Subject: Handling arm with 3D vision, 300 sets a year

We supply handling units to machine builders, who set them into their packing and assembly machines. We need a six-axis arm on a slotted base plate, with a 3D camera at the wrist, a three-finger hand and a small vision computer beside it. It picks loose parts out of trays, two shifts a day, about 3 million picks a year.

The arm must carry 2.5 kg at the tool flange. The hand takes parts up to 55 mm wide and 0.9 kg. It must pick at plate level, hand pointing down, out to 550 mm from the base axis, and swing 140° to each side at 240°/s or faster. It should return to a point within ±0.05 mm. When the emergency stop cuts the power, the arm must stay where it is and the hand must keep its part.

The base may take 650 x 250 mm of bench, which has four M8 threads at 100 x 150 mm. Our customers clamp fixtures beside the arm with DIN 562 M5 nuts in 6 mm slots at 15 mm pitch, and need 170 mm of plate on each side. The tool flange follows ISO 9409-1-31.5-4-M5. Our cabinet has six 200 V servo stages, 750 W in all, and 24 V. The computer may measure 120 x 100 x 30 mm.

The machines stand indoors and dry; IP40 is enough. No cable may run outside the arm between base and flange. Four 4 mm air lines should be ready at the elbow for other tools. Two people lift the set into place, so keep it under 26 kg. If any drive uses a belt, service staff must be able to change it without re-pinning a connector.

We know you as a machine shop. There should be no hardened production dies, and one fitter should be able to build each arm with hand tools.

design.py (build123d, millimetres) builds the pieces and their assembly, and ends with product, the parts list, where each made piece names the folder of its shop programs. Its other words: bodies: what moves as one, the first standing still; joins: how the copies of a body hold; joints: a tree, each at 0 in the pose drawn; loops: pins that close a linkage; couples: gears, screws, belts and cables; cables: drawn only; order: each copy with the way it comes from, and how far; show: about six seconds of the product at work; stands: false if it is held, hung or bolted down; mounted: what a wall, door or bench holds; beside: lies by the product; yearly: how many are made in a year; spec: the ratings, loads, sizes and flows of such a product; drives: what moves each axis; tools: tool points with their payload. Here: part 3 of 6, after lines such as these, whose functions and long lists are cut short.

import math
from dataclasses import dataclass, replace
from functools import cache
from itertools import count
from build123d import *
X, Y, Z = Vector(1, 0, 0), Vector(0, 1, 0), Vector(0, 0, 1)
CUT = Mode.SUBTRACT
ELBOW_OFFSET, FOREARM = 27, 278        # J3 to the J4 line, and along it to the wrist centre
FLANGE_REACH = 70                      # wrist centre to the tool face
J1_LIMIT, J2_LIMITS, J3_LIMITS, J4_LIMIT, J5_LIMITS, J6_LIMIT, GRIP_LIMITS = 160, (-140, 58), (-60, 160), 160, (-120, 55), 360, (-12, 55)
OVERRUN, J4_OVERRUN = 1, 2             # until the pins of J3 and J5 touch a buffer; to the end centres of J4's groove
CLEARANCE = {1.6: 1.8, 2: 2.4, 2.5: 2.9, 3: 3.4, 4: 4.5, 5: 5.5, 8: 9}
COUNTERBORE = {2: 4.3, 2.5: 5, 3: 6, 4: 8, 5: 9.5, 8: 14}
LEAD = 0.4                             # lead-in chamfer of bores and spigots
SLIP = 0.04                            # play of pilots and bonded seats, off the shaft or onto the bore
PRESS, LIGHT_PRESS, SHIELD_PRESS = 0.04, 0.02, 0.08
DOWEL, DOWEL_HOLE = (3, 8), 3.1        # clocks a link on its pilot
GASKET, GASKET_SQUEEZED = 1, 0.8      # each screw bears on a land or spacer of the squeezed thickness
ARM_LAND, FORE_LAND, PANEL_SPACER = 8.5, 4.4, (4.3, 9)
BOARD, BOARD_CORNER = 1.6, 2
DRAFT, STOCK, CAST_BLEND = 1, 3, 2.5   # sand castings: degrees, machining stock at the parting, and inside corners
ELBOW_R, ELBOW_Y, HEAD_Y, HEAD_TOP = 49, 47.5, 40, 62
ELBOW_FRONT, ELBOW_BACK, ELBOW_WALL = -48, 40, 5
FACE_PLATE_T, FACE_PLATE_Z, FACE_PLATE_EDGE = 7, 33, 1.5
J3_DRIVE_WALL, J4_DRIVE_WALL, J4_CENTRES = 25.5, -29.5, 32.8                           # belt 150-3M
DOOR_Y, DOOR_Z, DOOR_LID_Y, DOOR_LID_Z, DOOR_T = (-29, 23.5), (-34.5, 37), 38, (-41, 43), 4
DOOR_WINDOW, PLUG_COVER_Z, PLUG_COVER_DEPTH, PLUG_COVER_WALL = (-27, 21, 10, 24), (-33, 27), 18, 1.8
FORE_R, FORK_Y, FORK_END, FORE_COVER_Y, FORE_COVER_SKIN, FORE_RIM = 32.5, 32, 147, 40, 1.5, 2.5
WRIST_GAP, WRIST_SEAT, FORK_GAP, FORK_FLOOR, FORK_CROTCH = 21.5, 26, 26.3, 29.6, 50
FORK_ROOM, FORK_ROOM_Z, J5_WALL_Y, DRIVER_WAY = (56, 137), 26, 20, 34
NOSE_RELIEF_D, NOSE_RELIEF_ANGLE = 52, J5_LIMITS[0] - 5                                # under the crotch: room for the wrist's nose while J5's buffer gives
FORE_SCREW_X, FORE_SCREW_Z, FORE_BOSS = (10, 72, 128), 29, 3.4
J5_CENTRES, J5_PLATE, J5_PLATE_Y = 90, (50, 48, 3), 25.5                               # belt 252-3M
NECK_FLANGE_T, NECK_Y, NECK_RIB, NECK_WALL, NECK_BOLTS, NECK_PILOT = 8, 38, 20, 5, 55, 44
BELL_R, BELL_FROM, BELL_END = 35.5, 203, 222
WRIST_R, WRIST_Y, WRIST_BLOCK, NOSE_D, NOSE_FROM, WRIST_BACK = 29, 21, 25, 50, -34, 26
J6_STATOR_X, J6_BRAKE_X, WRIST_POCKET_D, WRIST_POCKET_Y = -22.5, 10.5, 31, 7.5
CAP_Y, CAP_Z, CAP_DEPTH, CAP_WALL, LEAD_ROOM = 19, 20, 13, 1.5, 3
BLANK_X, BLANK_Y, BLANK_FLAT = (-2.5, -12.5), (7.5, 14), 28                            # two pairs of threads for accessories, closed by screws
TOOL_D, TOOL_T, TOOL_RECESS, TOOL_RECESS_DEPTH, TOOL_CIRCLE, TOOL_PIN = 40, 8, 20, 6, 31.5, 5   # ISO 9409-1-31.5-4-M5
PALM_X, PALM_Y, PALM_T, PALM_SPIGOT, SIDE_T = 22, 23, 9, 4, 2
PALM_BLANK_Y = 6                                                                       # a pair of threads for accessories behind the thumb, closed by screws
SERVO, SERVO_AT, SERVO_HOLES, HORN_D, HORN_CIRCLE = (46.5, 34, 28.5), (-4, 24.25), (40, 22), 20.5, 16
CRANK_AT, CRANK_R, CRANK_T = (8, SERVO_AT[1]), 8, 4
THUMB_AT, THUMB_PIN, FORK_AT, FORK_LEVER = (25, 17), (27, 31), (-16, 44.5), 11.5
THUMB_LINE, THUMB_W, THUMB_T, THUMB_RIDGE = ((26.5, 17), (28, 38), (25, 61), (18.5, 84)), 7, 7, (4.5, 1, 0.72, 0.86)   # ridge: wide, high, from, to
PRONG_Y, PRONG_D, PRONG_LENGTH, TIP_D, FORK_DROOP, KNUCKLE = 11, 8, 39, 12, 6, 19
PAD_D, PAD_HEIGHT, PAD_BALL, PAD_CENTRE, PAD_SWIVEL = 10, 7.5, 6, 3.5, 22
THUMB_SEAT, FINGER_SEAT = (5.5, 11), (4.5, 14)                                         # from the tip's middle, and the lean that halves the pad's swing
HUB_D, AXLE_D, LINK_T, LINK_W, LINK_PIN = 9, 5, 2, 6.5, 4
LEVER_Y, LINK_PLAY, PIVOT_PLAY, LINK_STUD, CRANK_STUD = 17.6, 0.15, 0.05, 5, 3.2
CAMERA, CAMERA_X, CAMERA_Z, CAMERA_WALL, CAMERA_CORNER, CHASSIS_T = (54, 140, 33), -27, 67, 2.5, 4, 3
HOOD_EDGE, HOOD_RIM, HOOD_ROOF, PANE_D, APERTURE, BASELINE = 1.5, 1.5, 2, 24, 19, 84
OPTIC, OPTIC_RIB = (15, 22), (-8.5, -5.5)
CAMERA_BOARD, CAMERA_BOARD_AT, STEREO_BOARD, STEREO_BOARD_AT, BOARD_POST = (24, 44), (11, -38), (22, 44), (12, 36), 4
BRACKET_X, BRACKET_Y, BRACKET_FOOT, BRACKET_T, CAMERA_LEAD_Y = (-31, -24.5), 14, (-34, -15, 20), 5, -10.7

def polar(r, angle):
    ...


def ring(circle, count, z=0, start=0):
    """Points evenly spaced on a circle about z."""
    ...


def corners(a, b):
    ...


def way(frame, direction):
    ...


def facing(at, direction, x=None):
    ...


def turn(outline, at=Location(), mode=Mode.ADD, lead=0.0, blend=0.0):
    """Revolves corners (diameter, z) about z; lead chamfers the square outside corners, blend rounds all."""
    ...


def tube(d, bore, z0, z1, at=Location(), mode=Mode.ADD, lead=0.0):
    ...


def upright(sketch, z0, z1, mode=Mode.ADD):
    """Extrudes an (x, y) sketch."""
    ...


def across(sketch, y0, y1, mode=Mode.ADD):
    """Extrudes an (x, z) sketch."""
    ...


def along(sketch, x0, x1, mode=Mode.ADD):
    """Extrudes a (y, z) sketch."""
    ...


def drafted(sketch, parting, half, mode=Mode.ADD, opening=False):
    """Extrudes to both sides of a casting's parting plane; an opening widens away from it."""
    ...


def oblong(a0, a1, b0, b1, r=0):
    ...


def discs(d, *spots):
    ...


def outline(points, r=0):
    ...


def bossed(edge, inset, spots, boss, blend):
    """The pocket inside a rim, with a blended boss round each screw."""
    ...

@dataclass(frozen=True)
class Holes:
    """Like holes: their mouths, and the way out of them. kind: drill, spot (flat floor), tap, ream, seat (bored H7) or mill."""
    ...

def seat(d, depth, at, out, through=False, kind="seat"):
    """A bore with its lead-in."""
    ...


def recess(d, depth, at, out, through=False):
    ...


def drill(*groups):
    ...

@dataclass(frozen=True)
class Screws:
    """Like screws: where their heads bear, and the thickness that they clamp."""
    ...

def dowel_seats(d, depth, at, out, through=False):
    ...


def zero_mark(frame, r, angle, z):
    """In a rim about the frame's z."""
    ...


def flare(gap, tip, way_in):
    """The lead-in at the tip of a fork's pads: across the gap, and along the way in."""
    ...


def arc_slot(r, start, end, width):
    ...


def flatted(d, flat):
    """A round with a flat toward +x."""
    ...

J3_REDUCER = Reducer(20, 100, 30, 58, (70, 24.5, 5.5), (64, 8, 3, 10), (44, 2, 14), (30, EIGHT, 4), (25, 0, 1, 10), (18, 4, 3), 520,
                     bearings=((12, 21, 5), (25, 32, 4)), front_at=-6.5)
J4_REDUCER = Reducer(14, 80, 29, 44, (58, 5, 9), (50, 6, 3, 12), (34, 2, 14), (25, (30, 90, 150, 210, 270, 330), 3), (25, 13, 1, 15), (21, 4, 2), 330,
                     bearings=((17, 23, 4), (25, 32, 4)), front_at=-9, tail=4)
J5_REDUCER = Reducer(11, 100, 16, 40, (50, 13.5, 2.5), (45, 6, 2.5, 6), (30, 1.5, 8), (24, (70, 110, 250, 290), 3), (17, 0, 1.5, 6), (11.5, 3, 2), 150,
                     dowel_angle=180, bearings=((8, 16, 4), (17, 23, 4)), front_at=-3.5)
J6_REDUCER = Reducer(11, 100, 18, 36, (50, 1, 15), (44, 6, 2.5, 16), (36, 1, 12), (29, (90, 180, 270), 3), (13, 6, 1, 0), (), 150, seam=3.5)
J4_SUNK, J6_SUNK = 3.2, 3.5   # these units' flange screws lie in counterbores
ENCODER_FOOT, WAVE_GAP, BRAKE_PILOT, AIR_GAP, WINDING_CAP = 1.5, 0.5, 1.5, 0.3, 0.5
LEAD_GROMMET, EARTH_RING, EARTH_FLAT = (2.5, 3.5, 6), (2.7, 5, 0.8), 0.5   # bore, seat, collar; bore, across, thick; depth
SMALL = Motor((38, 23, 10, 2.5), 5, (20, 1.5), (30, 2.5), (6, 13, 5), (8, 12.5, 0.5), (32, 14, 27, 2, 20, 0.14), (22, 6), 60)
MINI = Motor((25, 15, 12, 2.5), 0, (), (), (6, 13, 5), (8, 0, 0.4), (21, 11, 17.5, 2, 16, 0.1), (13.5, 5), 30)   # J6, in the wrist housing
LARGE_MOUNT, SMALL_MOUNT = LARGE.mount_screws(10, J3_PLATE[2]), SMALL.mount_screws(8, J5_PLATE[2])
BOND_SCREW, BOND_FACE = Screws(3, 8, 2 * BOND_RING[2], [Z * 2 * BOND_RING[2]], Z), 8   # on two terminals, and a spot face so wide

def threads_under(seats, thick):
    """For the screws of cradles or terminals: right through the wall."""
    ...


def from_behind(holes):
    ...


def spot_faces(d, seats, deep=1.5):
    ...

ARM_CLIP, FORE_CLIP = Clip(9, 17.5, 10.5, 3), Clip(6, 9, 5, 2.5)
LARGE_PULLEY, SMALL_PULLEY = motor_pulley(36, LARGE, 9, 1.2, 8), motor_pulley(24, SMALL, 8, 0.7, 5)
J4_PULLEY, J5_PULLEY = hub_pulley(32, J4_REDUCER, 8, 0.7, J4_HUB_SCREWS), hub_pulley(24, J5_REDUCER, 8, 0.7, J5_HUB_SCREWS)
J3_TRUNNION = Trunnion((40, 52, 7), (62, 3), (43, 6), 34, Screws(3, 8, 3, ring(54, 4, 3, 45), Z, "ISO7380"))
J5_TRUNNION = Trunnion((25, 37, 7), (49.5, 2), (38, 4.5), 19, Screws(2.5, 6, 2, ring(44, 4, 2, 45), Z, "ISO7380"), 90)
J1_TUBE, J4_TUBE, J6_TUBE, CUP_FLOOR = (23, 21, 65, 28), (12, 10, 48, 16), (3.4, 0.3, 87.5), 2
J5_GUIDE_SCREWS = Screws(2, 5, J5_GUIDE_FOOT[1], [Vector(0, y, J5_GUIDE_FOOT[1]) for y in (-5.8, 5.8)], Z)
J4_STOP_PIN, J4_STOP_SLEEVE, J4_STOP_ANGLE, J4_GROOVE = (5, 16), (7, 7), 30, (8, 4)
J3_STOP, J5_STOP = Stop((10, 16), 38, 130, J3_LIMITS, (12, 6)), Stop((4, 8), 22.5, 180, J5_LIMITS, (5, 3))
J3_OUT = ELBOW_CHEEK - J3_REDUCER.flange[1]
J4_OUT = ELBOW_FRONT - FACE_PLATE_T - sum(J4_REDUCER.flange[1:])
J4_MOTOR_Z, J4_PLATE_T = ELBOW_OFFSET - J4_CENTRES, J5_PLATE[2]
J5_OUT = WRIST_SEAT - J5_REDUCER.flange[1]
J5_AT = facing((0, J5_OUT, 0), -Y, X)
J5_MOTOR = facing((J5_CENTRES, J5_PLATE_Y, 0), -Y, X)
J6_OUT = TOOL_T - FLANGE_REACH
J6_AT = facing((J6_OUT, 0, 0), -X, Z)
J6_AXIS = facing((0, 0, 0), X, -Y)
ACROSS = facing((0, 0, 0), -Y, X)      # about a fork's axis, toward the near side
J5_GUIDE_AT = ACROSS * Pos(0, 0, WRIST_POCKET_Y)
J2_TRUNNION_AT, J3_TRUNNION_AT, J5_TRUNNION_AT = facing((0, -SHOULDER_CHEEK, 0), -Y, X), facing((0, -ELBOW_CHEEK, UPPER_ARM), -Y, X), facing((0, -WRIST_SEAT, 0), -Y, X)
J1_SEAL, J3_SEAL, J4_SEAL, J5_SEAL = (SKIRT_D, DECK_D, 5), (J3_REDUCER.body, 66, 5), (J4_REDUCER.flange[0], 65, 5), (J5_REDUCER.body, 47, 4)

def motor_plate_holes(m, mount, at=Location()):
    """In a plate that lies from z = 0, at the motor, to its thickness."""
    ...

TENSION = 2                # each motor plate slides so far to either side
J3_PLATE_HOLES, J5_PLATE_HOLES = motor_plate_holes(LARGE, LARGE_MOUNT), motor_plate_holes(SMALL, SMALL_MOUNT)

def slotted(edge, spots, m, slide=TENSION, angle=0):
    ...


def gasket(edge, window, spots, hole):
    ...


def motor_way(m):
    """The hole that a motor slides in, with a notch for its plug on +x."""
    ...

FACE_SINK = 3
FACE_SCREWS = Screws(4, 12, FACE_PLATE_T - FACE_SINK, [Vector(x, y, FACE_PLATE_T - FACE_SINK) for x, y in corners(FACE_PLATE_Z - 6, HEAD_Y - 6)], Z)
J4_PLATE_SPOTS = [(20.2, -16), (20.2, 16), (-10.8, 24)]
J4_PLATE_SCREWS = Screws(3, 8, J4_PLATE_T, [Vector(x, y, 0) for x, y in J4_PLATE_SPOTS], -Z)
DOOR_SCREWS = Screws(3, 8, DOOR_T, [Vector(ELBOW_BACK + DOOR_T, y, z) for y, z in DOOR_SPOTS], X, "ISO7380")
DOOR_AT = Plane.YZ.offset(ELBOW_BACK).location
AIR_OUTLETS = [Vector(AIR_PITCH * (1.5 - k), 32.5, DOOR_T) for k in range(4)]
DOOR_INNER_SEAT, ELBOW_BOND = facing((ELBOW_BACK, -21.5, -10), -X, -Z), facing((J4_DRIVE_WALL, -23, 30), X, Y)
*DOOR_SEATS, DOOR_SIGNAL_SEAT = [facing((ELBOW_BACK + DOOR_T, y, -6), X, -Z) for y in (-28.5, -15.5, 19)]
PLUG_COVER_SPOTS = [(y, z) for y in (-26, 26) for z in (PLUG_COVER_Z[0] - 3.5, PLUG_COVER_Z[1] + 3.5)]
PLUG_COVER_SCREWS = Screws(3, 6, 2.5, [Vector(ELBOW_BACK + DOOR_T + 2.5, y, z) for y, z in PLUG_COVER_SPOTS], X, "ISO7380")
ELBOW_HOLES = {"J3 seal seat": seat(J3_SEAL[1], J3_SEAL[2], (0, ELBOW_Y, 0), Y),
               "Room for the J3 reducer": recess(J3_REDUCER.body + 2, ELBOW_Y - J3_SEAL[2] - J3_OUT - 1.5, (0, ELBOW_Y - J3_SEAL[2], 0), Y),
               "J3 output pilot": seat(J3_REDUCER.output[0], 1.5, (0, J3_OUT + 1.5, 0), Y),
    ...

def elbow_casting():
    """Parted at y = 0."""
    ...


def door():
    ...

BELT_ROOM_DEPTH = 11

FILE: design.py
def j4_belt_room():
    """It reaches as far as the motor slides."""
    wheel, driver, lowest = (J4_PULLEY.d + 6.2) / 2, (SMALL_PULLEY.d + 5) / 2, J4_MOTOR_Z - TENSION
    with BuildSketch() as s:
        add([discs(2 * wheel, (0, ELBOW_OFFSET)), discs(2 * driver, (0, lowest))])
        lean = -math.degrees(math.asin((wheel - driver) / (ELBOW_OFFSET - lowest)))
        half = [(y, z + middle) for r, middle in ((wheel, ELBOW_OFFSET), (driver, lowest)) for y, z in [polar(r, lean)]]
        add(outline(half + [(-y, z) for y, z in half[::-1]]))
    return s.sketch


def j4_plate_bed():
    return oblong(DOOR_Y[0] + 0.5, DOOR_Y[1] - 0.5, DOOR_Z[0] + 0.3, J4_MOTOR_Z + 23, 7.2)


@cache
def elbow_room():
    front, back = J4_DRIVE_WALL + 1.5, ELBOW_BACK - 7
    side = outline([(front, -30), (front, HEAD_TOP - ELBOW_WALL - 1), (14, HEAD_TOP - ELBOW_WALL), (back, 42), (back, DOOR_Z[0] - 1), (17, -39), (0, -43), (-17, -39)], 3)
    with BuildPart() as p:
        across(side, ELBOW_WALL - HEAD_Y, J3_DRIVE_WALL - 1.5)
        fillet(p.edges().group_by(Axis.Y)[0] + p.edges().group_by(Axis.Y)[-1], CAST_BLEND)
        across(discs(J3_TRUNNION.bearing[1] - 4), 1 - ELBOW_Y - STOCK, 0)
        along(door(), front, ELBOW_BACK + STOCK)
        along(discs(J4_REDUCER.body - 8, (0, ELBOW_OFFSET)), ELBOW_FRONT - STOCK, 0)
    return p.part


def elbow_cup():
    """The cast hollow that the J3 reducer's room is cut from."""
    with BuildPart() as p:
        turn([(0, J3_OUT + 3.5), (J3_REDUCER.body - 4, J3_OUT + 3.5), (J3_REDUCER.body - 2, ELBOW_Y + STOCK), (0, ELBOW_Y + STOCK)], facing((0, 0, 0), Y))
    return p.part


def make_elbow():
    with BuildPart() as p:
        add(elbow_casting())
        add([elbow_room(), elbow_cup()], mode=CUT)
        upright(oblong(ELBOW_FRONT, ELBOW_BACK, -ELBOW_Y, ELBOW_Y), -2 * HEAD_TOP, 2 * HEAD_TOP, Mode.INTERSECT)
        along(j4_plate_bed(), J4_DRIVE_WALL, 0, CUT)
        along(j4_belt_room(), J4_DRIVE_WALL - BELT_ROOM_DEPTH, 0, CUT)
        across(J3_STOP.groove(), -ELBOW_Y, J3_STOP.depth - ELBOW_Y, CUT)
        drill(*ELBOW_HOLES.values())
    return p.part


FACE_PLATE_HOLES = {"Reducer pilot": seat(J4_REDUCER.body, FACE_PLATE_T, (0, 0, FACE_PLATE_T), Z, True),
                    "Reducer threads": Holes(3, FACE_PLATE_T, ring(*J4_REDUCER.bolts[:2], FACE_PLATE_T), Z, "tap"),
                    "Corner screws": FACE_SCREWS.clear(FACE_SINK),
                    "Zero mark": zero_mark(Location(), HEAD_Y, 90, FACE_PLATE_T / 2)}


def face_plate_outline():
    return oblong(-FACE_PLATE_Z, FACE_PLATE_Z, -HEAD_Y, HEAD_Y, 5)


def make_j4_face_plate():
    """It is screwed to the reducer first, whose body then finds the elbow's bore."""
    with BuildPart() as p:
        upright(face_plate_outline(), 0, FACE_PLATE_T)
        fillet(p.edges().group_by(Axis.Z)[-1], FACE_PLATE_EDGE)
        drill(*FACE_PLATE_HOLES.values())
    return p.part


J4_PLATE_HOLES = motor_plate_holes(SMALL, SMALL_MOUNT)


def j4_plate_outline():
    return slotted(outline([(26, -21), (26, 21), (-4, 28), (-19, 28), (-19, -21)], 5), J4_PLATE_SPOTS, J4_PLATE_SCREWS.m)


def make_j4_motor_plate():
    with BuildPart() as p:
        upright(j4_plate_outline(), 0, J4_PLATE_T)
        drill(*J4_PLATE_HOLES.values())
    return p.part


DOOR_HOLES = {"Air outlets": Holes(5, DOOR_T, AIR_OUTLETS, Z, "tap"),
              **{name: holes.placed(DOOR_AT.inverse()) for name, holes in
                 {"Door screws": DOOR_SCREWS.clear(), "Cover threads": PLUG_COVER_SCREWS.tapped(DOOR_T), "Inner cradle thread": threads_under([DOOR_INNER_SEAT], DOOR_T),
                  "Outer cradle threads": threads_under(DOOR_SEATS + [DOOR_SIGNAL_SEAT], DOOR_T)}.items()}}


def door_window(grow=0):
    y0, y1, z0, z1 = DOOR_WINDOW
    return oblong(y0 - grow, y1 + grow, z0 - grow, z1 + grow, 4 + grow)


def door_blank():
    return oblong(-DOOR_LID_Y, DOOR_LID_Y, *DOOR_LID_Z, 4) - door_window()


def make_door_grommet():
    """Edge trim, laid round the window"""
    with BuildPart() as p:
        upright(door_window(1), -0.8, DOOR_T + 0.8)
        upright(door_window(2) - door_window(0.1), 0, DOOR_T, CUT)
        upright(door_window(-0.8), -0.8, DOOR_T + 0.8, CUT)
    return p.part


def make_elbow_cover():
    """Over the forearm's plugs"""
    face, (low, high), wall = ELBOW_BACK + DOOR_T, PLUG_COVER_Z, PLUG_COVER_WALL
    with BuildPart() as p:
        along(oblong(-DOOR_LID_Y, DOOR_LID_Y, low, high, 5), face, face + PLUG_COVER_DEPTH)
        fillet(p.edges().group_by(Axis.X)[-1], 3)
        for y, z in PLUG_COVER_SPOTS:
            along(oblong(y - 4, y + 4, 0, z + math.copysign(4, z), 3.9), face, face + PLUG_COVER_SCREWS.grip)
        along(oblong(wall - DOOR_LID_Y, DOOR_LID_Y - wall, low + wall, high - wall, 5 - wall), face, face + PLUG_COVER_DEPTH - wall, CUT)
        drill(PLUG_COVER_SCREWS.clear())
    return p.part


def make_elbow_door():
    with BuildPart() as p:
        upright(door_blank(), 0, DOOR_T)
        drill(*DOOR_HOLES.values())
    return p.part


# ================================================================ forearm
NECK_OUT = J4_OUT + FOREARM                                   # the J4 output face, from the wrist centre
NECK_FLOOR, NECK_FROM = NECK_OUT - 6, FORK_END + NECK_FLANGE_T
J4_OUTPUT_AT = facing((NECK_OUT, 0, 0), -X, Z)
J4_OUTPUT_SCREWS = J4_REDUCER.output_screws(12, NECK_OUT - NECK_FLOOR)
NECK_SPOT = 1
NECK_SCREWS = Screws(3, 14, NECK_FLANGE_T - NECK_SPOT, [Vector(NECK_FROM - NECK_SPOT, y, z) for y, z in corners(NECK_BOLTS / 2, NECK_BOLTS / 2)], X)
NECK_SPIGOT, NECK_BORE, NECK_DOWEL = 3, 38, Vector(FORK_END, 0, NECK_BOLTS / 2)
NECK_PILOT_DEPTH = FORK_END - FORK_ROOM[1] + 3                # the fork's bore runs out past the cast corners of its room
NECK_HOLES = {"J4 seal seat": seat(J4_SEAL[1], J4_SEAL[2], (BELL_END, 0, 0), X),
              "Room for the J4 reducer": recess(J4_REDUCER.flange[0] + 3, BELL_END - J4_SEAL[2] - NECK_OUT - 1.5, (BELL_END - J4_SEAL[2], 0, 0), X),
              "J4 output pilot": seat(J4_REDUCER.output[0], 1.5, (NECK_OUT + 1.5, 0, 0), X),
              "Cable tube seat": Holes(J4_TUBE[0], J4_OUTPUT_SCREWS.grip, [Vector(NECK_OUT, 0, 0)], X, "ream"),
              "J4 output screws": Holes(CLEARANCE[3], J4_OUTPUT_SCREWS.grip, [p + X * J4_OUTPUT_SCREWS.grip for p in J4_OUTPUT_SCREWS.placed(J4_OUTPUT_AT).at], X),
              "J4 output dowel": J4_REDUCER.dowel_seat(J4_OUTPUT_AT),
              "Fork dowel": Holes(DOWEL_HOLE, DOWEL[1] / 2 + 0.5, [NECK_DOWEL], -X, through=False),
              "Zero mark": zero_mark(J4_OUTPUT_AT, NECK_Y - 1, 90, NECK_OUT - BELL_FROM),
              "Screw face": recess(34, 1.5, (NECK_FLOOR - 1.5, 0, 0), -X),
              "Fork screws": Holes(CLEARANCE[3], NECK_FLANGE_T, [Vector(FORK_END, p.Y, p.Z) for p in NECK_SCREWS.at], -X),
              "Fork screw heads": Holes(COUNTERBORE[3], NECK_SPOT, [p + X * NECK_SPOT for p in NECK_SCREWS.at], X, "spot", False)}


@cache
def neck_casting():
    """Parted at z = 0."""
    front, end = FORK_END - NECK_SPIGOT - STOCK + 1, BELL_END + STOCK - 1
    rib = [(front, NECK_Y - 1), (BELL_FROM + 5, NECK_Y - 1), (BELL_END - 4, FORE_R)]
    with BuildPart() as p:
        with BuildSketch():
            with BuildLine():
                Polyline((BELL_END - 5, BELL_R), (end + 1, BELL_R - 0.3), (end + 1, 0), (FORK_END, 0), (FORK_END, FORE_R - 0.5), (BELL_FROM - 6, FORE_R - 0.5))
                Spline((BELL_FROM - 6, FORE_R - 0.5), (BELL_END - 5, BELL_R), tangents=((1, 0), (1, 0)))
            make_face()
        revolve(axis=Axis.X)
        drafted(oblong(0, end, -2 * NECK_Y, 2 * NECK_Y), Plane.XY, NECK_Y, Mode.INTERSECT)
        drafted(oblong(front, NECK_FROM, -FORK_Y - 0.5, FORK_Y + 0.5), Plane.XY, FORE_R)
        drafted(outline([(x, -y) for x, y in rib] + rib[::-1]), Plane.XY, NECK_RIB / 2)
    return p.part


@cache
def neck_room():
    inside, floor, front, end = 2 * (FORE_R - NECK_WALL), NECK_FLOOR - 1.5, FORK_END - NECK_SPIGOT - STOCK + 1, BELL_END + STOCK - 1
    cup, axis = J4_REDUCER.flange[0] - 1, facing((0, 0, 0), X)
    with BuildPart() as p:
        turn([(0, front), (NECK_BORE, front), (NECK_BORE, NECK_FROM - 1), (inside, NECK_FROM + 6), (inside, floor), (0, floor)], axis, blend=CAST_BLEND)
        turn([(0, NECK_OUT + 3.5), (cup, NECK_OUT + 3.5), (cup, end), (0, end)], axis, blend=CAST_BLEND)
    return p.part


def j4_stop_groove():
    """In the floor of the bell."""
    reach = J4_LIMIT + J4_OVERRUN
    return J4_OUTPUT_AT * Pos(0, 0, -1.5) * arc_slot(J4_REDUCER.bolts[0] / 2, J4_STOP_ANGLE - reach, J4_STOP_ANGLE + reach, J4_GROOVE[0])


def make_forearm_neck():
    spigot, tip, big = NECK_PILOT - SLIP, FORK_END - NECK_SPIGOT, 4 * NECK_Y
    with BuildPart() as p:
        add(neck_casting())
        add(neck_room(), mode=CUT)
        turn([(0, tip), (spigot - 2 * LEAD, tip), (spigot, tip + LEAD), (spigot, FORK_END), (big, FORK_END), (big, BELL_END), (0, BELL_END)], facing((0, 0, 0), X), Mode.INTERSECT)
        extrude(j4_stop_groove(), J4_GROOVE[1], dir=-X, mode=CUT)
        drill(*NECK_HOLES.values())
    return p.part


J5_FLANGE_SCREWS = J5_REDUCER.flange_screws(from_back=True)

J5_SLOTS, J5_ZERO, FORK_FLARE = corners(19, 19), -90, (WRIST_GAP, 0.5 - FORE_R, 1)
J5_PLATE_AT = J5_MOTOR * Rot(180, 0, 0)
J5_PLATE_SCREWS = Screws(3, 8, J5_PLATE[2], [Vector(x, y, J5_PLATE[2]) for x, y in J5_SLOTS], Z).placed(J5_PLATE_AT)
FORE_SCREWS = [(-FORE_SCREW_Z, 0)] + [(x, z) for x in FORE_SCREW_X for z in (-FORE_SCREW_Z, FORE_SCREW_Z)]
FORE_COVER_T, FORE_COVER_SINK = FORE_COVER_Y - FORK_Y - GASKET_SQUEEZED, 2.8
FORE_COVER_SCREWS = Screws(2.5, 10, FORE_COVER_T - FORE_COVER_SINK + GASKET_SQUEEZED, [Vector(x, z, FORE_COVER_T - FORE_COVER_SINK) for x, z in FORE_SCREWS], Z)
FORE_COVERS = [facing((0, side * (FORK_Y + GASKET_SQUEEZED), 0), Y * side, X) for side in (-1, 1)]
# The plugs of J5, J6 and the wrist's signals stand on posts behind the J5 motor: x, z, length
POST_FACE, POST_STUD, FORK_POSTS = J5_WALL_Y + 1.5, 6, ((120.5, -17.5, 25), (124, -4.5, 30), (122, 12.5, 30))
FORK_POST_FEET = [facing((x, POST_FACE, z), -Y, -X) for x, z, _ in FORK_POSTS]
*FORK_SEATS, FORK_SIGNAL_SEAT = [foot * Pos(0, 0, long) for foot, (*_, long) in zip(FORK_POST_FEET, FORK_POSTS)]
FORE_CLIP_AT, FORE_BOND = [facing(((FORK_CROTCH + FORK_ROOM[0]) / 2, -FORK_FLOOR, z), -Y, -X) for z in (15, -15)]
FORK_HOLES = {"J5 flange face": recess(J5_REDUCER.flange[0] + 0.6, FORK_FLOOR - WRIST_SEAT, (0, FORK_FLOOR, 0), Y),
              "J5 reducer pilot": seat(J5_REDUCER.body, WRIST_SEAT - WRIST_GAP, (0, WRIST_SEAT, 0), Y, True),
              "J5 reducer threads": J5_FLANGE_SCREWS.placed(J5_AT).tapped(WRIST_SEAT - WRIST_GAP),
              "J5 motor plate threads": J5_PLATE_SCREWS.tapped(J5_PLATE_Y - J5_WALL_Y),
              "J5 trunnion face": recess(J5_REDUCER.flange[0] + 0.6, FORK_FLOOR - WRIST_SEAT, (0, -FORK_FLOOR, 0), -Y),
              "J5 trunnion pilot": seat(*J5_TRUNNION.pilot, (0, -WRIST_SEAT, 0), -Y, True),
              "J5 trunnion threads": J5_TRUNNION.screws.placed(J5_TRUNNION_AT).tapped(J5_TRUNNION.pilot[1]),
              "J5 stop pin": dowel_seats(J5_STOP.pin[0], WRIST_SEAT - WRIST_GAP, [(J5_STOP.at[0], -WRIST_SEAT, J5_STOP.at[1])], -Y, True),
              "Zero mark": zero_mark(ACROSS, FORE_R, J5_ZERO, 1 - WRIST_SEAT),
              "Neck dowel": dowel_seats(DOWEL[0], DOWEL[1] / 2, [NECK_DOWEL], X),
              "Cable cover threads": FORE_COVER_SCREWS.placed(FORE_COVERS[0]).tapped(),
              "Belt cover threads": FORE_COVER_SCREWS.placed(FORE_COVERS[1]).tapped(),
              "Post faces": spot_faces(BOND_FACE, FORK_POST_FEET),
              "Post threads": from_behind(threads_under(FORK_POST_FEET, FORK_FLOOR - POST_FACE)),
              "Clamp threads": FORE_CLIP.screws.placed(FORE_CLIP_AT).tapped(),
              "Bond thread": BOND_SCREW.placed(FORE_BOND).tapped(),
              "Neck pilot": seat(NECK_PILOT, NECK_PILOT_DEPTH, (FORK_END, 0, 0), X, True),
              "Neck threads": NECK_SCREWS.tapped()}


@cache
def fore_outline(end=FORK_END):
    with BuildSketch() as s:
        Circle(FORE_R)
        Rectangle(end, 2 * FORE_R, align=(Align.MIN, Align.CENTER))
    return s.sketch


@cache
def fore_pocket():
    with BuildSketch() as s:
        add(bossed(fore_outline(FORK_END - 2), FORE_RIM, FORE_SCREWS, FORE_BOSS, 3.2))
        fillet(s.vertices().group_by(Axis.X)[-1], 3.2)
    return s.sketch


@cache
def fork_casting():
    """Parted at z = 0."""
    wide, end, far = FORK_Y + STOCK - 1, FORK_END + STOCK - 1, 2 * FORE_R
    with BuildPart() as p:
        across(fore_outline(end + 1), -wide - 1, wide + 1)
        drafted(oblong(-far, end, -wide, wide), Plane.XY, far, Mode.INTERSECT)
        drafted(oblong(-far, FORK_CROTCH - 0.5, 0.6 - FORK_GAP, FORK_GAP - 0.6, 4), Plane.XY, far, CUT, opening=True)
        extrude(Rot(0, NOSE_RELIEF_ANGLE, 0) * facing((-FLANGE_REACH, 0, 0), X) * discs(NOSE_RELIEF_D), FLANGE_REACH + NOSE_FROM, mode=CUT)
        with BuildPart():
            across(discs(far - 1), -FORK_Y, FORK_Y)
            drafted(oblong(-far, far, STOCK - 1 - WRIST_GAP, WRIST_GAP - STOCK + 1), Plane.XY, far, CUT, opening=True)
    return p.part


def j5_motor_way():
    return Pos(J5_CENTRES, 0) * motor_way(SMALL)


def j5_plate_bed():
    return oblong(J5_CENTRES - J5_PLATE[0] / 2 - TENSION, J5_CENTRES + J5_PLATE[0] / 2 + TENSION, -J5_PLATE[1] / 2 - 1, J5_PLATE[1] / 2 + 1, 3.2)


@cache
def fork_room():
    with BuildPart() as p:
        across(oblong(*FORK_ROOM, -FORK_ROOM_Z, FORK_ROOM_Z, 6) & fore_pocket(), 1 - FORK_Y - STOCK, J5_WALL_Y)
        fillet(p.edges().group_by(Axis.Y)[-1], CAST_BLEND)
        across(discs(SMALL.d - 4, (J5_CENTRES, 0)), 0, FORK_Y + STOCK - 1)
        along(discs(NECK_PILOT - 4), J5_CENTRES + SMALL.d / 2, FORK_END + STOCK - 1)
        along(discs(DRIVER_WAY), FORK_CROTCH - 0.5, J5_CENTRES)
    return p.part


def make_forearm_fork():
    with BuildPart() as p:
        add(fork_casting())
        add(fork_room(), mode=CUT)
        upright(oblong(-FORK_END, FORK_END, -FORK_Y, FORK_Y), -FORK_END, FORK_END, Mode.INTERSECT)
        across(discs(2 * FORE_R), -WRIST_GAP, WRIST_GAP, CUT)
        upright(outline([(x, y) for y, x in flare(*FORK_FLARE)]), -FORE_R, FORE_R, CUT)
        for side in (-1, 1):
            across(fore_pocket(), side * FORK_FLOOR, side * FORK_Y, CUT)
        across(j5_plate_bed(), J5_PLATE_Y, FORK_Y, CUT)
        across(j5_motor_way(), J5_WALL_Y - 1, FORK_Y, CUT)
        drill(*FORK_HOLES.values())
    return p.part


@cache
def make_plug_post(long):
    with BuildPart() as p:
        with BuildSketch():
            RegularPolygon(2.75, 6, major_radius=False)
        extrude(amount=long)
        tube(3, 0, -POST_STUD, 0)
        tube(3, 0, long - POST_STUD, long, mode=CUT)
    return p.part


def make_blanking_plug():
    """Shuts the way by which a driver reaches the J4 output screws"""
    with BuildPart() as p:
        turn([(0, 1.5), (DRIVER_WAY + 3, 1.5), (DRIVER_WAY + 4, 0), (DRIVER_WAY + 0.4, 0), (DRIVER_WAY + 0.4, -5), (DRIVER_WAY - 4, -5), (DRIVER_WAY - 4, 0), (0, 0)])
    return p.part


FORE_COVER_HOLES = {"Cover screws": FORE_COVER_SCREWS.clear(FORE_COVER_SINK)}
FORE_COVER_EDGE = 1


def make_forearm_cover():
    with BuildPart() as p:
        upright(fore_outline(FORK_END - 0.5), 0, FORE_COVER_T)
        chamfer(p.edges().group_by(Axis.Z)[-1], FORE_COVER_EDGE)
        upright(fore_pocket(), 0, FORE_COVER_T - FORE_COVER_SKIN, CUT)
        upright(discs(FORE_LAND, *FORE_SCREWS), -GASKET_SQUEEZED, 0)
        drill(*FORE_COVER_HOLES.values())
    return p.part


def make_forearm_gasket():
    return gasket(fore_outline(FORK_END - 0.5), fore_pocket(), FORE_SCREWS, FORE_LAND + 0.4)


def j5_plate_outline():
    return slotted(oblong(-J5_PLATE[0] / 2, J5_PLATE[0] / 2, -J5_PLATE[1] / 2, J5_PLATE[1] / 2, 3), J5_SLOTS, J5_PLATE_SCREWS.m)


def make_j5_motor_plate():
    with BuildPart() as p:
        upright(j5_plate_outline(), 0, J5_PLATE[2])
        drill(*J5_PLATE_HOLES.values())
    return p.part


# ================================================================ wrist
J5_OUTPUT_SCREWS = J5_REDUCER.output_screws(25, J5_OUT + WRIST_POCKET_Y)
J6_FLANGE_SCREWS = J6_REDUCER.flange_screws(sunk=J6_SUNK)
J6_OUTPUT_SCREWS = J6_REDUCER.output_screws(10, TOOL_T - 3.3)
NOSE_TO = J6_OUT + sum(J6_REDUCER.flange[1:])
J6_STACK_FROM = J6_STATOR_X - 1.5 - MINI.stator[3] - MINI.stator[2]
J6_BEARINGS = (J6_STATOR_X, J6_BRAKE_X - MINI.bearing[2] - WAVE_GAP)
J6_WASHER_X = J6_BEARINGS[1] - WAVE_GAP      # the wave washer lies on the rear seat's floor and pushes the outer ring, free behind, toward the brake
J6_TAIL = J6_BRAKE_X + MINI.brake[1] + MINI.encoder[1]
J6_BRAKE_SCREWS = MINI.brake_screws(J6_BRAKE_X).placed(J6_AXIS)
CAP_SCREWS = Screws(2.5, 8, 3, [Vector(WRIST_BACK + 3, 0, z) for z in (-CAP_Z + 3.5, CAP_Z - 3.5)], X)
BRACKET_SPOTS = (3 - BRACKET_FOOT[2], BRACKET_FOOT[2] - 3)
BRACKET_SCREWS = Screws(3, 10, BRACKET_T, [Vector(-27.5, y, WRIST_BLOCK + BRACKET_T) for y in BRACKET_SPOTS], Z)
BRACKET_DOWELS = [Vector(-20, y, WRIST_BLOCK) for y in BRACKET_SPOTS]
BLANKING_SCREWS = Screws(3, 4, 0, [Vector(x, side * y, z) for x, y, z in zip(BLANK_X, BLANK_Y, (BLANK_FLAT, WRIST_BLOCK)) for side in (-1, 1)], Z, "ISO7380")
BLANK_SEAT, J6_ZERO = 6.6, 112.5
WRIST_EARTH = Screws(2.5, 5, EARTH_RING[2], [Vector(-9.5, -WRIST_POCKET_Y - EARTH_RING[2], -7.8)], -Y)
CAMERA_LEAD_X, CAMERA_LEAD_LEAN, LEAD_HOLE = sum(BRACKET_X) / 2, 45, 4.5
STATOR_LEAD_Y, REAR_WAYS = -9.8, [Vector(WRIST_BACK - LEAD_ROOM, -10.3, z) for z in (-9.7, 9.7)]
WRIST_HOLES = {"J5 seal seat": seat(*J5_SEAL[1:], (0, WRIST_Y, 0), Y),
               "Room for the J5 reducer": recess(J5_REDUCER.body + 1, WRIST_Y - J5_SEAL[2] - J5_OUT - 1, (0, WRIST_Y - J5_SEAL[2], 0), Y),
               "J5 output pilot": Holes(J5_REDUCER.output[0], 1, [Vector(0, J5_OUT + 1, 0)], Y, "seat", False),
               "J5 bearing seat": seat(J5_TRUNNION.bearing[1] - LIGHT_PRESS, J5_TRUNNION.bearing[2], (0, -WRIST_Y, 0), -Y),
               "Cable pocket": recess(WRIST_POCKET_D, WRIST_Y - J5_TRUNNION.bearing[2] - WRIST_POCKET_Y, (0, J5_TRUNNION.bearing[2] - WRIST_Y, 0), -Y),
               "J5 output screws": J5_OUTPUT_SCREWS.clear().placed(J5_AT),
               "J5 output dowel": J5_REDUCER.dowel_seat(J5_AT),
               "Earth thread": WRIST_EARTH.tapped(),
               "Guide threads": J5_GUIDE_SCREWS.placed(J5_GUIDE_AT).tapped(),
               "J6 reducer pilot": seat(J6_REDUCER.body, 2.5, (NOSE_TO, 0, 0), -X),
               "J6 stator seat": seat(MINI.stator[0] + SLIP, J6_STACK_FROM + MINI.stator[2] - NOSE_TO - 2.5, (NOSE_TO + 2.5, 0, 0), -X),
               "Room for the winding": recess(MINI.stator[0] - 1.6, MINI.stator[3] + 1.5, (J6_STACK_FROM + MINI.stator[2], 0, 0), -X),
               "J6 front bearing seat": seat(MINI.bearing[1] + SLIP, MINI.bearing[2], (J6_STATOR_X, 0, 0), -X),
               "J6 shaft way": Holes(10, J6_WASHER_X - J6_STATOR_X - MINI.bearing[2], [Vector(J6_STATOR_X + MINI.bearing[2], 0, 0)], -X),
               "Stator lead way": Holes(3.4, 10, [Vector(J6_STATOR_X, STATOR_LEAD_Y, 0)], -X),
               "J6 reducer threads": J6_FLANGE_SCREWS.placed(J6_AT).tapped(),
               "Brake seat": seat(MINI.brake[0] + SLIP, WRIST_BACK - LEAD_ROOM - J6_BRAKE_X, (WRIST_BACK - LEAD_ROOM, 0, 0), X),
               "J6 rear bearing seat": seat(MINI.bearing[1] + SLIP, J6_BRAKE_X - J6_WASHER_X, (J6_BRAKE_X, 0, 0), X),
               "Brake threads": J6_BRAKE_SCREWS.tapped(),
               "Rear lead ways": Holes(5, 14, REAR_WAYS, X, "mill", False),
               "Cap threads": CAP_SCREWS.tapped(),
               "Bracket threads": BRACKET_SCREWS.tapped(),
               "Bracket dowels": dowel_seats(DOWEL[0], DOWEL[1] / 2, BRACKET_DOWELS, Z),
               "Upper accessory threads": replace(BLANKING_SCREWS, at=BLANKING_SCREWS.at[:2]).tapped(),
               "Lower accessory threads": replace(BLANKING_SCREWS, at=BLANKING_SCREWS.at[2:]).tapped(),
               "Accessory seats": Holes(BLANK_SEAT, BLANK_FLAT - WRIST_BLOCK, [Vector(p.X, p.Y, BLANK_FLAT) for p in BLANKING_SCREWS.at[2:]], Z, "mill", False),
               "Mouth of the camera lead way": Holes(2, 2.5, [Vector(CAMERA_LEAD_X, CAMERA_LEAD_Y, WRIST_BLOCK)], Z, through=False, sink=6.4),
               "J5 zero mark": zero_mark(ACROSS, WRIST_R, J5_ZERO, 4 - WRIST_Y),
               "J6 zero mark": zero_mark(J6_AT, NOSE_D / 2, J6_ZERO, J6_OUT - NOSE_FROM + 4),
               "Camera lead way": Holes(LEAD_HOLE, 30, [Vector(CAMERA_LEAD_X - 2, CAMERA_LEAD_Y, WRIST_BLOCK + 2)], Vector(*polar(1, 90 + CAMERA_LEAD_LEAN)).rotate(Axis.X, 90))}


def wrist_side():
    with BuildSketch() as s:
        Circle(WRIST_R)
        add(oblong(NOSE_FROM, 0, -WRIST_BLOCK, WRIST_BLOCK))
        add(oblong(0, WRIST_BACK, -CAP_Z, CAP_Z))
        add(oblong(WRIST_BACK, 2 * WRIST_R, -WRIST_R, WRIST_R), mode=CUT)
        fillet([v for v in s.vertices() if abs(math.hypot(v.X, v.Y) - WRIST_R) < 1e-6 and abs(v.Y) > 1], 3.2)
    return s.sketch


def accessory_flat():
    with BuildSketch() as s:
        with Locations((BLANK_X[0], 0)):
            SlotCenterToCenter(2 * BLANK_Y[0], BLANK_SEAT + 1, rotation=90)
    return s.sketch


def lead_room():
    """In the back, under the cap, and as deep as the heads of the brake's screws lie; it keeps away from the J5 seal's seat."""
    return oblong(2 - CAP_Y, CAP_Y - 6, 7 - CAP_Z, CAP_Z - 7, 3.2)


def make_wrist_housing():
    with BuildPart() as p:
        across(wrist_side(), -WRIST_Y, WRIST_Y)
        along(discs(NOSE_D), NOSE_TO, NOSE_FROM)
        across(J5_STOP.groove(), -WRIST_Y, J5_STOP.depth - WRIST_Y, CUT)
        upright(accessory_flat(), BLANK_FLAT, WRIST_R, CUT)
        along(lead_room(), WRIST_BACK - LEAD_ROOM, WRIST_BACK, CUT)
        drill(*WRIST_HOLES.values())
    return p.part


J6_SHAFT_FROM = J6_OUT + J6_REDUCER.race + 2
J6_SHAFT_FLATS = [(J6_SHAFT_FROM, J6_OUT + J6_REDUCER.length + 0.5), (J6_BRAKE_X + 1, J6_TAIL - 1.5)]
J6_SHAFT_BORE = 4


def make_j6_motor_shaft():
    """Hollow, for the hand's cable"""
    journal, flat, end = MINI.bearing[0], MINI.shaft[2], J6_TAIL - 1.5
    free, collar = journal - SLIP, J6_SHAFT_FLATS[0][1] + 0.5
    with BuildPart() as p:
        turn([(J6_SHAFT_BORE, J6_SHAFT_FROM), (free, J6_SHAFT_FROM), (free, collar), (MINI.shaft[0] - SLIP, collar), (MINI.shaft[0] - SLIP, J6_STATOR_X),
              (journal, J6_STATOR_X), (journal, J6_BRAKE_X - WAVE_GAP), (free, J6_BRAKE_X), (free, end), (J6_SHAFT_BORE, end)], lead=0.2)
        for z0, z1 in J6_SHAFT_FLATS:
            upright(oblong(journal / 2 - flat - SLIP / 2, journal, -journal, journal), z0, z1, CUT)
    return p.part


def make_wrist_cap():
    """Over the J6 encoder and the turn of the leads"""
    with BuildPart() as p:
        along(oblong(-CAP_Y, CAP_Y, -CAP_Z, CAP_Z, 4), WRIST_BACK, WRIST_BACK + 3)
        with BuildPart():
            along(oblong(-CAP_Y, CAP_Y, 6.2 - CAP_Z, CAP_Z - 6.2, 4), WRIST_BACK, WRIST_BACK + CAP_DEPTH)
            fillet(edges().group_by(Axis.X)[-1], 2)
        along(oblong(CAP_WALL - CAP_Y, CAP_Y - CAP_WALL, 6.2 + CAP_WALL - CAP_Z, CAP_Z - 6.2 - CAP_WALL, 3), WRIST_BACK, WRIST_BACK + CAP_DEPTH - CAP_WALL, CUT)
        drill(CAP_SCREWS.clear())
    return p.part


TOOL_SCREWS = Screws(5, 10, 3.5, ring(TOOL_CIRCLE, 4, 3.5, 45), Z)
FLANGE_AT = Pos(0, 0, -TOOL_T)        # the J6 output, in the hand's frame
TOOL_FLANGE_HOLES = {"Tool threads": TOOL_SCREWS.tapped(TOOL_T),
                     "Tool dowel": Holes(TOOL_PIN, TOOL_T, [Vector(TOOL_CIRCLE / 2, 0, 0)], Z, "ream"),
                     "Output screws": J6_OUTPUT_SCREWS.clear(TOOL_T - J6_OUTPUT_SCREWS.grip).placed(FLANGE_AT),
                     "Zero mark": zero_mark(FLANGE_AT, TOOL_D / 2, J6_ZERO, TOOL_T / 2)}
TOOL_SOCKET, TOOL_PLUG = (8, 5.5, 5, 4), 10.5   # across, long, and the bore and depth that take the plug; its head's length
SOCKET_FLOOR, FLANGE_SPIGOT = -TOOL_RECESS_DEPTH - TOOL_SOCKET[1], 7


def make_tool_flange():
    """ISO 9409-1-31.5-4-M5: recess and pin hole are H7 and empty, and the socket lies below the recess's floor."""
    spigot, end, way_d, seat_d = J6_REDUCER.output[2] - SLIP, -TOOL_T - FLANGE_SPIGOT, J6_TUBE[0] + 0.1, TOOL_SOCKET[0] + SLIP
    with BuildPart() as p:
        turn([(TOOL_RECESS, 0), (TOOL_D, 0), (TOOL_D, -TOOL_T), (spigot, -TOOL_T), (spigot, end), (way_d, end), (way_d, SOCKET_FLOOR), (seat_d, SOCKET_FLOOR),
              (seat_d, -TOOL_RECESS_DEPTH), (TOOL_RECESS, -TOOL_RECESS_DEPTH)], lead=LEAD)
        drill(*TOOL_FLANGE_HOLES.values())
    return p.part


def make_tool_socket():
    """For the tool's supply and bus."""
    d, long, bore, deep = TOOL_SOCKET
    with BuildPart() as p:
        tube(d, 0, 0, long)
        upright(flatted(bore, 0.8), long - deep, long, CUT)
    return p.part


def make_hand_plug():
    d, _, bore, deep = TOOL_SOCKET
    with BuildPart() as p:
        tube(d, 0, 0, TOOL_PLUG, lead=0.5)
        upright(flatted(bore + LIGHT_PRESS, 0.8), 0.5 - deep, 0)
    return p.part


# ================================================================ hand
SERVO_FACE = SERVO[1] - PALM_Y
HORN_FACE = LEVER_Y - CRANK_T
HORN_T = HORN_FACE - SERVO_FACE - 0.1
PALM_SPOTS = [(x, PALM_T / 2) for x in (4.5 - PALM_X, PALM_X - 4.5)]
SERVO_SPOTS = [(SERVO_AT[0] + x, SERVO_AT[1] + z) for x, z in corners(SERVO_HOLES[0] / 2, SERVO_HOLES[1] / 2)]
SIDE_SCREWS = [Screws(3, 8, SIDE_T, [Vector(x, side * (PALM_Y + SIDE_T), z) for x, z in PALM_SPOTS + [THUMB_AT, FORK_AT]], Y * side, "ISO7380") for side in (-1, 1)]
SERVO_SCREWS = Screws(2.5, 5, SIDE_T, [Vector(x, -PALM_Y - SIDE_T, z) for x, z in SERVO_SPOTS], -Y, "ISO7380")
PIN_SHANK, PIN_HEAD = (4, 7), 7       # of the pin that clocks the hand on the flange
PALM_BLANKS = replace(BLANKING_SCREWS, at=[Vector(PALM_X, side * PALM_BLANK_Y, PALM_T / 2) for side in (-1, 1)], out=X)
CRANK = facing((CRANK_AT[0], HORN_FACE, CRANK_AT[1]), Y, Z)                             # x toward the thumb's pin
CRANK_SCREWS = Screws(2, 6, CRANK_T, [Vector(*polar(HORN_CIRCLE / 2, a), CRANK_T) for a in (45, 135, 225)], Z, "ISO10642")
FORK_PIN = tuple(a + b for a, b in zip(FORK_AT, polar(FORK_LEVER, FORK_DROOP)))
CRANK_PINS = [(CRANK_AT[0], CRANK_AT[1] + CRANK_R), (CRANK_AT[0] - CRANK_R, CRANK_AT[1])]
LINKS = [(CRANK_PINS[0], THUMB_PIN), (CRANK_PINS[1], FORK_PIN)]
PALM_HOLES = {"Flange screws": TOOL_SCREWS.clear(PALM_T - TOOL_SCREWS.grip),
              "Plug way": Holes(TOOL_SOCKET[0] + 1, PALM_T + PALM_SPIGOT, [Vector(0, 0, PALM_T)], Z),
              "Tool dowel": dowel_seats(PIN_SHANK[0], PALM_T, [(TOOL_CIRCLE / 2, 0, PALM_T)], Z, True),
              "Accessory threads": PALM_BLANKS.tapped(),
              "Servo side threads": replace(SIDE_SCREWS[0], at=SIDE_SCREWS[0].at[:2]).tapped(),
              "Link side threads": replace(SIDE_SCREWS[1], at=SIDE_SCREWS[1].at[:2]).tapped()}


def palm_outline():
    return oblong(-PALM_X, PALM_X, -PALM_Y, PALM_Y, 1.5)


LEAD_GROOVE = 5            # wide and deep: the servo's leads leave the plug in it


def make_palm():
    with BuildPart() as p:
        upright(palm_outline(), 0, PALM_T)
        tube(TOOL_RECESS - SLIP, 0, -PALM_SPIGOT, 1, lead=LEAD)
        upright(oblong(-PALM_X, 0, -LEAD_GROOVE / 2, LEAD_GROOVE / 2), PALM_T - LEAD_GROOVE, PALM_T, CUT)
        drill(*PALM_HOLES.values())
    return p.part


def make_tool_dowel():
    """A diamond pin: it is pressed into the palm up to its head, which bears only across the line from the spigot"""
    with BuildPart() as p:
        tube(TOOL_PIN - LIGHT_PRESS, 0, -PIN_HEAD, 1, lead=0.5)
        upright(outline([(0.45 * TOOL_PIN, 0), (0, TOOL_PIN), (-0.45 * TOOL_PIN, 0), (0, -TOOL_PIN)]), -PIN_HEAD, 0, Mode.INTERSECT)
        turn([(0, 0), (PIN_SHANK[0], 0), (PIN_SHANK[0], PIN_SHANK[1] - LEAD), (PIN_SHANK[0] - 2 * LEAD, PIN_SHANK[1]), (0, PIN_SHANK[1])])
    return p.part


def hand_side_outline():
    with BuildSketch() as s:
        add(outline([(-PALM_X - 1, 0.5), (PALM_X + 1, 0.5), (THUMB_AT[0] + 6, THUMB_AT[1]), (SERVO_SPOTS[3][0] + 4, SERVO_SPOTS[3][1] + 5),
                     (FORK_AT[0] - 3, FORK_AT[1] + 6.5), (SERVO_SPOTS[1][0] - 4.5, SERVO_SPOTS[1][1] + 2), (SERVO_SPOTS[0][0] - 4.5, SERVO_SPOTS[0][1] - 2)], 4))
        add(discs(CLEARANCE[3], *PALM_SPOTS, THUMB_AT, FORK_AT), mode=CUT)
        add(discs(CLEARANCE[2.5], *SERVO_SPOTS), mode=CUT)
        add(discs(13, CRANK_AT, (SERVO_AT[0] - 8, SERVO_AT[1])), mode=CUT)
    return s.sketch


def make_hand_side():
    with BuildPart() as p:
        upright(hand_side_outline(), 0, SIDE_T)
    return p.part


def make_servo_case():
    (long, _, high), (x, z) = SERVO, SERVO_AT
    with BuildPart() as p:
        across(oblong(x - long / 2, x + long / 2, z - high / 2, z + high / 2, 3), -PALM_Y, SERVO_FACE)
        across(discs(12.1, CRANK_AT), SERVO_FACE - 6, SERVO_FACE, CUT)
        drill(SERVO_SCREWS.tapped())
    return p.part


def make_servo_horn():
    with BuildPart() as p:
        turn([(0, 0), (HORN_D, 0), (HORN_D, -HORN_T), (12, -HORN_T), (12, -HORN_T - 6), (0, -HORN_T - 6)])
        drill(CRANK_SCREWS.tapped(HORN_T))
    return p.part


CRANK_HOLES = {"Horn screws": CRANK_SCREWS.clear(), "Pin threads": Holes(3, CRANK_T, [Vector(CRANK_R, 0, CRANK_T), Vector(0, -CRANK_R, CRANK_T)], Z, "tap")}
CRANK_D = 23


def make_crank():
    with BuildPart() as p:
        upright(discs(CRANK_D), 0, CRANK_T)
        drill(*CRANK_HOLES.values())
    return p.part


def link_length(k):
    return math.dist(*LINKS[k])


def link_place(k):
    (ax, az), (bx, bz) = LINKS[k]
    return facing((ax, LEVER_Y + LINK_PLAY, az), Y, Vector(bx - ax, 0, bz - az))


def link_holes(k):
    return {"Eyes": Holes(LINK_PIN, LINK_T, [Vector(x, 0, LINK_T) for x in (0, link_length(k))], Z, "ream")}


def link_outline(k):
    with BuildSketch() as s:
        SlotCenterPoint((link_length(k) / 2, 0), (0, 0), LINK_W)
    return s.sketch


def link(k):
    with BuildPart() as p:
        upright(link_outline(k), 0, LINK_T)
        drill(*link_holes(k).values())
    return p.part


def make_thumb_link():
    return link(0)


def make_finger_link():
    return link(1)


@cache
def make_link_pin(stud_length):
    """Shoulder screw."""
    neck = LINK_T + 2 * LINK_PLAY
    with BuildPart() as p:
        turn([(0, -stud_length), (3, -stud_length), (3, 0), (LINK_PIN - PIVOT_PLAY, 0), (LINK_PIN - PIVOT_PLAY, neck), (7, neck), (7, neck + 2), (0, neck + 2)])
        with BuildSketch(Plane.XY.offset(neck + 2)):
            RegularPolygon(1, 6, major_radius=False)
        extrude(amount=-1.5, mode=CUT)
    return p.part


AXLE_HOLES = {f"Thread {k + 1}": Holes(3, 7, [Vector(0, 0, side * PALM_Y)], Z * side, "tap", False) for k, side in enumerate((-1, 1))}


def make_finger_axle():
    with BuildPart() as p:
        tube(AXLE_D - PIVOT_PLAY, 0, -PALM_Y, PALM_Y, lead=0.2)
        drill(*AXLE_HOLES.values())
    return p.part


HUB_Y, LEVER_T, PAD_THREAD = PALM_Y - 0.15, 6, (3, 4)


def make_pad_stud():
    """The fixed half of a swivel pad; it stands on its seat."""
    m, long = PAD_THREAD
    with BuildPart() as p:
        turn([(0, -long), (m, -long), (m, 0), (5, 0), (5, 0.6), (m, 0.6), (m, PAD_CENTRE), (0, PAD_CENTRE)])
        with Locations((0, 0, PAD_CENTRE)):
            Sphere(PAD_BALL / 2)
    return p.part


def make_finger_pad():
    """It lays itself flat on the work, whatever the finger's lean, and its friction ring keeps it there."""
    with BuildPart() as p:
        turn([(0, PAD_CENTRE - 1.5), (PAD_BALL + 1, PAD_CENTRE - 1.5), (PAD_D, PAD_CENTRE), (PAD_D, PAD_HEIGHT), (0, PAD_HEIGHT)])
        with Locations((0, 0, PAD_CENTRE)):
            Sphere(PAD_BALL / 2 + 0.02, mode=CUT)
    return p.part


def pad_seat(tip, side, reach, lean):
    """On a finger's tip, looking toward side x and leaning back toward the palm."""
    out = Vector(side, 0, 0).rotate(Axis.Y, side * lean)
    return facing(Vector(tip) + out * reach, out, Y)


def finger_holes(pivot, pin, pads):
    return {"Pivot": Holes(AXLE_D, 2 * HUB_Y, [Vector(pivot[0], HUB_Y, pivot[1])], Y, "ream"),
            "Link pin": Holes(3, LEVER_T, [Vector(pin[0], LEVER_Y, pin[1])], Y, "tap"),
            "Pad threads": Screws(*PAD_THREAD, 0, [pad.position for pad in pads], way(pads[0], Z)).tapped()}


def lever(pivot, pin):
    with BuildSketch() as s:
        SlotCenterPoint(((pivot[0] + pin[0]) / 2, (pivot[1] + pin[1]) / 2), pin, 7)
    return s.sketch


THUMB_PAD = pad_seat((THUMB_LINE[-1][0], 0, THUMB_LINE[-1][1]), -1, *THUMB_SEAT)
THUMB_HOLES = finger_holes(THUMB_AT, THUMB_PIN, [THUMB_PAD])


@cache
def thumb_body():
    """A curved bar on a triangular web."""
    (root_x, root_z), (tip_x, tip_z) = THUMB_LINE[0], THUMB_LINE[-1]
    with BuildPart() as p:
        with BuildSketch(Plane.XZ.offset(-THUMB_W / 2)):
            with BuildLine():
                outer = Spline(*[(x + THUMB_T / 2, z) for x, z in THUMB_LINE])
                inner = Spline(*[(x - THUMB_T / 2, z) for x, z in THUMB_LINE])
                Line(outer @ 0, inner @ 0)
                Line(outer @ 1, inner @ 1)
            make_face()
        extrude(amount=THUMB_W, dir=-Y)
        fillet([e for e in p.edges() if e.geom_type == GeomType.BSPLINE], 1.5)
        with BuildPart():
            across(oblong(tip_x - 4.5, tip_x + 4.5, tip_z - 7, tip_z + 5, 3), -4.5, 4.5)
        turn([(0, 0), (6, 0), (8, -3), (0, -3)], THUMB_PAD)
        wide, high, *ends = THUMB_RIDGE
        (ax, az), (bx, bz) = [((outer @ u).X, (outer @ u).Y) for u in ends]
        across(outline([(ax - 2, az), (ax + high, az), (bx + high, bz), (bx - 2, bz)]), -wide / 2, wide / 2)
        web = [(LEVER_Y - 0.5, root_z), (LEVER_Y - 0.5, root_z + 3), (THUMB_W / 2 - 1, root_z + 18)]
        along(outline(web + [(-y, z) for y, z in web[::-1]]), root_x - 1.5, root_x + 2.5)
        across(discs(HUB_D, THUMB_AT), -HUB_Y, HUB_Y)
        across(lever(THUMB_AT, THUMB_PIN), LEVER_Y - LEVER_T, LEVER_Y)
    return p.part


def make_thumb():
    with BuildPart() as p:
        add(thumb_body())
        drill(*THUMB_HOLES.values())
    return p.part


# The two fingers are one forked piece; it lies along z from its pivot.
FINGERS_AT = Pos(FORK_AT[0], 0, FORK_AT[1]) * Rot(0, -FORK_DROOP, 0)
FINGERS_PIN = (FORK_LEVER, 0)
FINGER_PADS = [pad_seat((0, y, PRONG_LENGTH), 1, *FINGER_SEAT) for y in (-PRONG_Y, PRONG_Y)]
FINGERS_HOLES = finger_holes((0, 0), FINGERS_PIN, FINGER_PADS)


@cache
def fingers_body():
    """A stout yoke, two slimmer prongs, and a ball at each tip."""
    crotch = 3
    with BuildPart() as p:
        with BuildLine(Plane.YZ) as spine:
            Line((-PRONG_Y, KNUCKLE), (-PRONG_Y, crotch + PRONG_Y))
            ThreePointArc((-PRONG_Y, crotch + PRONG_Y), (0, crotch), (PRONG_Y, crotch + PRONG_Y))
            Line((PRONG_Y, crotch + PRONG_Y), (PRONG_Y, KNUCKLE))
        with BuildSketch(Plane((0, -PRONG_Y, KNUCKLE))):
            RectangleRounded(PRONG_D + 0.5, PRONG_D + 2, 2.5)
        sweep(path=spine.line)
        for y, pad in zip((-PRONG_Y, PRONG_Y), FINGER_PADS):
            upright(oblong(0.5 - PRONG_D / 2, PRONG_D / 2 - 0.5, y - PRONG_D / 2, y + PRONG_D / 2, 2), KNUCKLE, PRONG_LENGTH)
            with Locations((0, y, PRONG_LENGTH)):
                Sphere(TIP_D / 2)
            tube(TIP_D, 0, 0, TIP_D / 2, pad, CUT)
        across(discs(HUB_D), -HUB_Y, HUB_Y)
        across(lever((0, 0), FINGERS_PIN), LEVER_Y - LEVER_T, LEVER_Y)
    return p.part


def make_fingers():
    with BuildPart() as p:
        add(fingers_body())
        drill(*FINGERS_HOLES.values())
    return p.part


# ================================================================ camera
LENS_Z = CAMERA[2] / 2
LENSES = [-BASELINE / 2, 0, BASELINE / 2]                    # camera, projector, camera
HOOD_SPOTS = corners(CAMERA[0] / 2 - 5, CAMERA[1] / 2 - 5)
HOOD_SCREWS = Screws(2.5, 8, CHASSIS_T, [Vector(x, y, 0) for x, y in HOOD_SPOTS], -Z, "ISO10642")
CHASSIS_SCREWS = Screws(3, 8, CHASSIS_T, [Vector(6, y, CHASSIS_T) for y in (-5, 8)], Z)
OPTIC_BODY = 6
OPTIC_SCREWS = Screws(2, 8, OPTIC_RIB[1] - OPTIC_RIB[0], [Vector(OPTIC_RIB[1], y + k * 8, LENS_Z + 7) for y in LENSES for k in (-1, 1)], X)
CAMERA_BOARD_SPOTS = [(k * (CAMERA_BOARD[0] / 2 - 3), k * (CAMERA_BOARD[1] / 2 - 3)) for k in (-1, 1)]
STEREO_BOARD_SPOTS = [(k * (STEREO_BOARD[0] / 2 - 3), k * (STEREO_BOARD[1] / 2 - 3)) for k in (-1, 1)]
POST_SPOTS = [(x + at[0], y + at[1]) for at, spots in ((CAMERA_BOARD_AT, CAMERA_BOARD_SPOTS), (STEREO_BOARD_AT, STEREO_BOARD_SPOTS)) for x, y in spots]
POST_TOP = CHASSIS_T + BOARD_POST
CABLE_SLEEVE, SLEEVE_AT = (3.2, 43), Vector(CAMERA_LEAD_X - CAMERA_X, CAMERA_LEAD_Y, CHASSIS_T + 1)     # bore, length
CHASSIS_DOWELS, PLUG_WAY = [Vector(SLEEVE_AT.X, 11), Vector(9, -11)], (10, 5.4)
POST_SCREWS = Screws(2, 5, BOARD, [Vector(x, y, POST_TOP + BOARD) for x, y in POST_SPOTS], Z)
HOOD_HOLES = {"Chassis threads": HOOD_SCREWS.tapped(),
              "Pane seats": Holes(PANE_D + 0.4, 1.1, [Vector(-CAMERA[0] / 2, y, LENS_Z) for y in LENSES], -X, "mill", False),
              "Apertures": Holes(APERTURE, CAMERA_WALL - 1.1, [Vector(1.1 - CAMERA[0] / 2, y, LENS_Z) for y in LENSES], -X, "mill")}
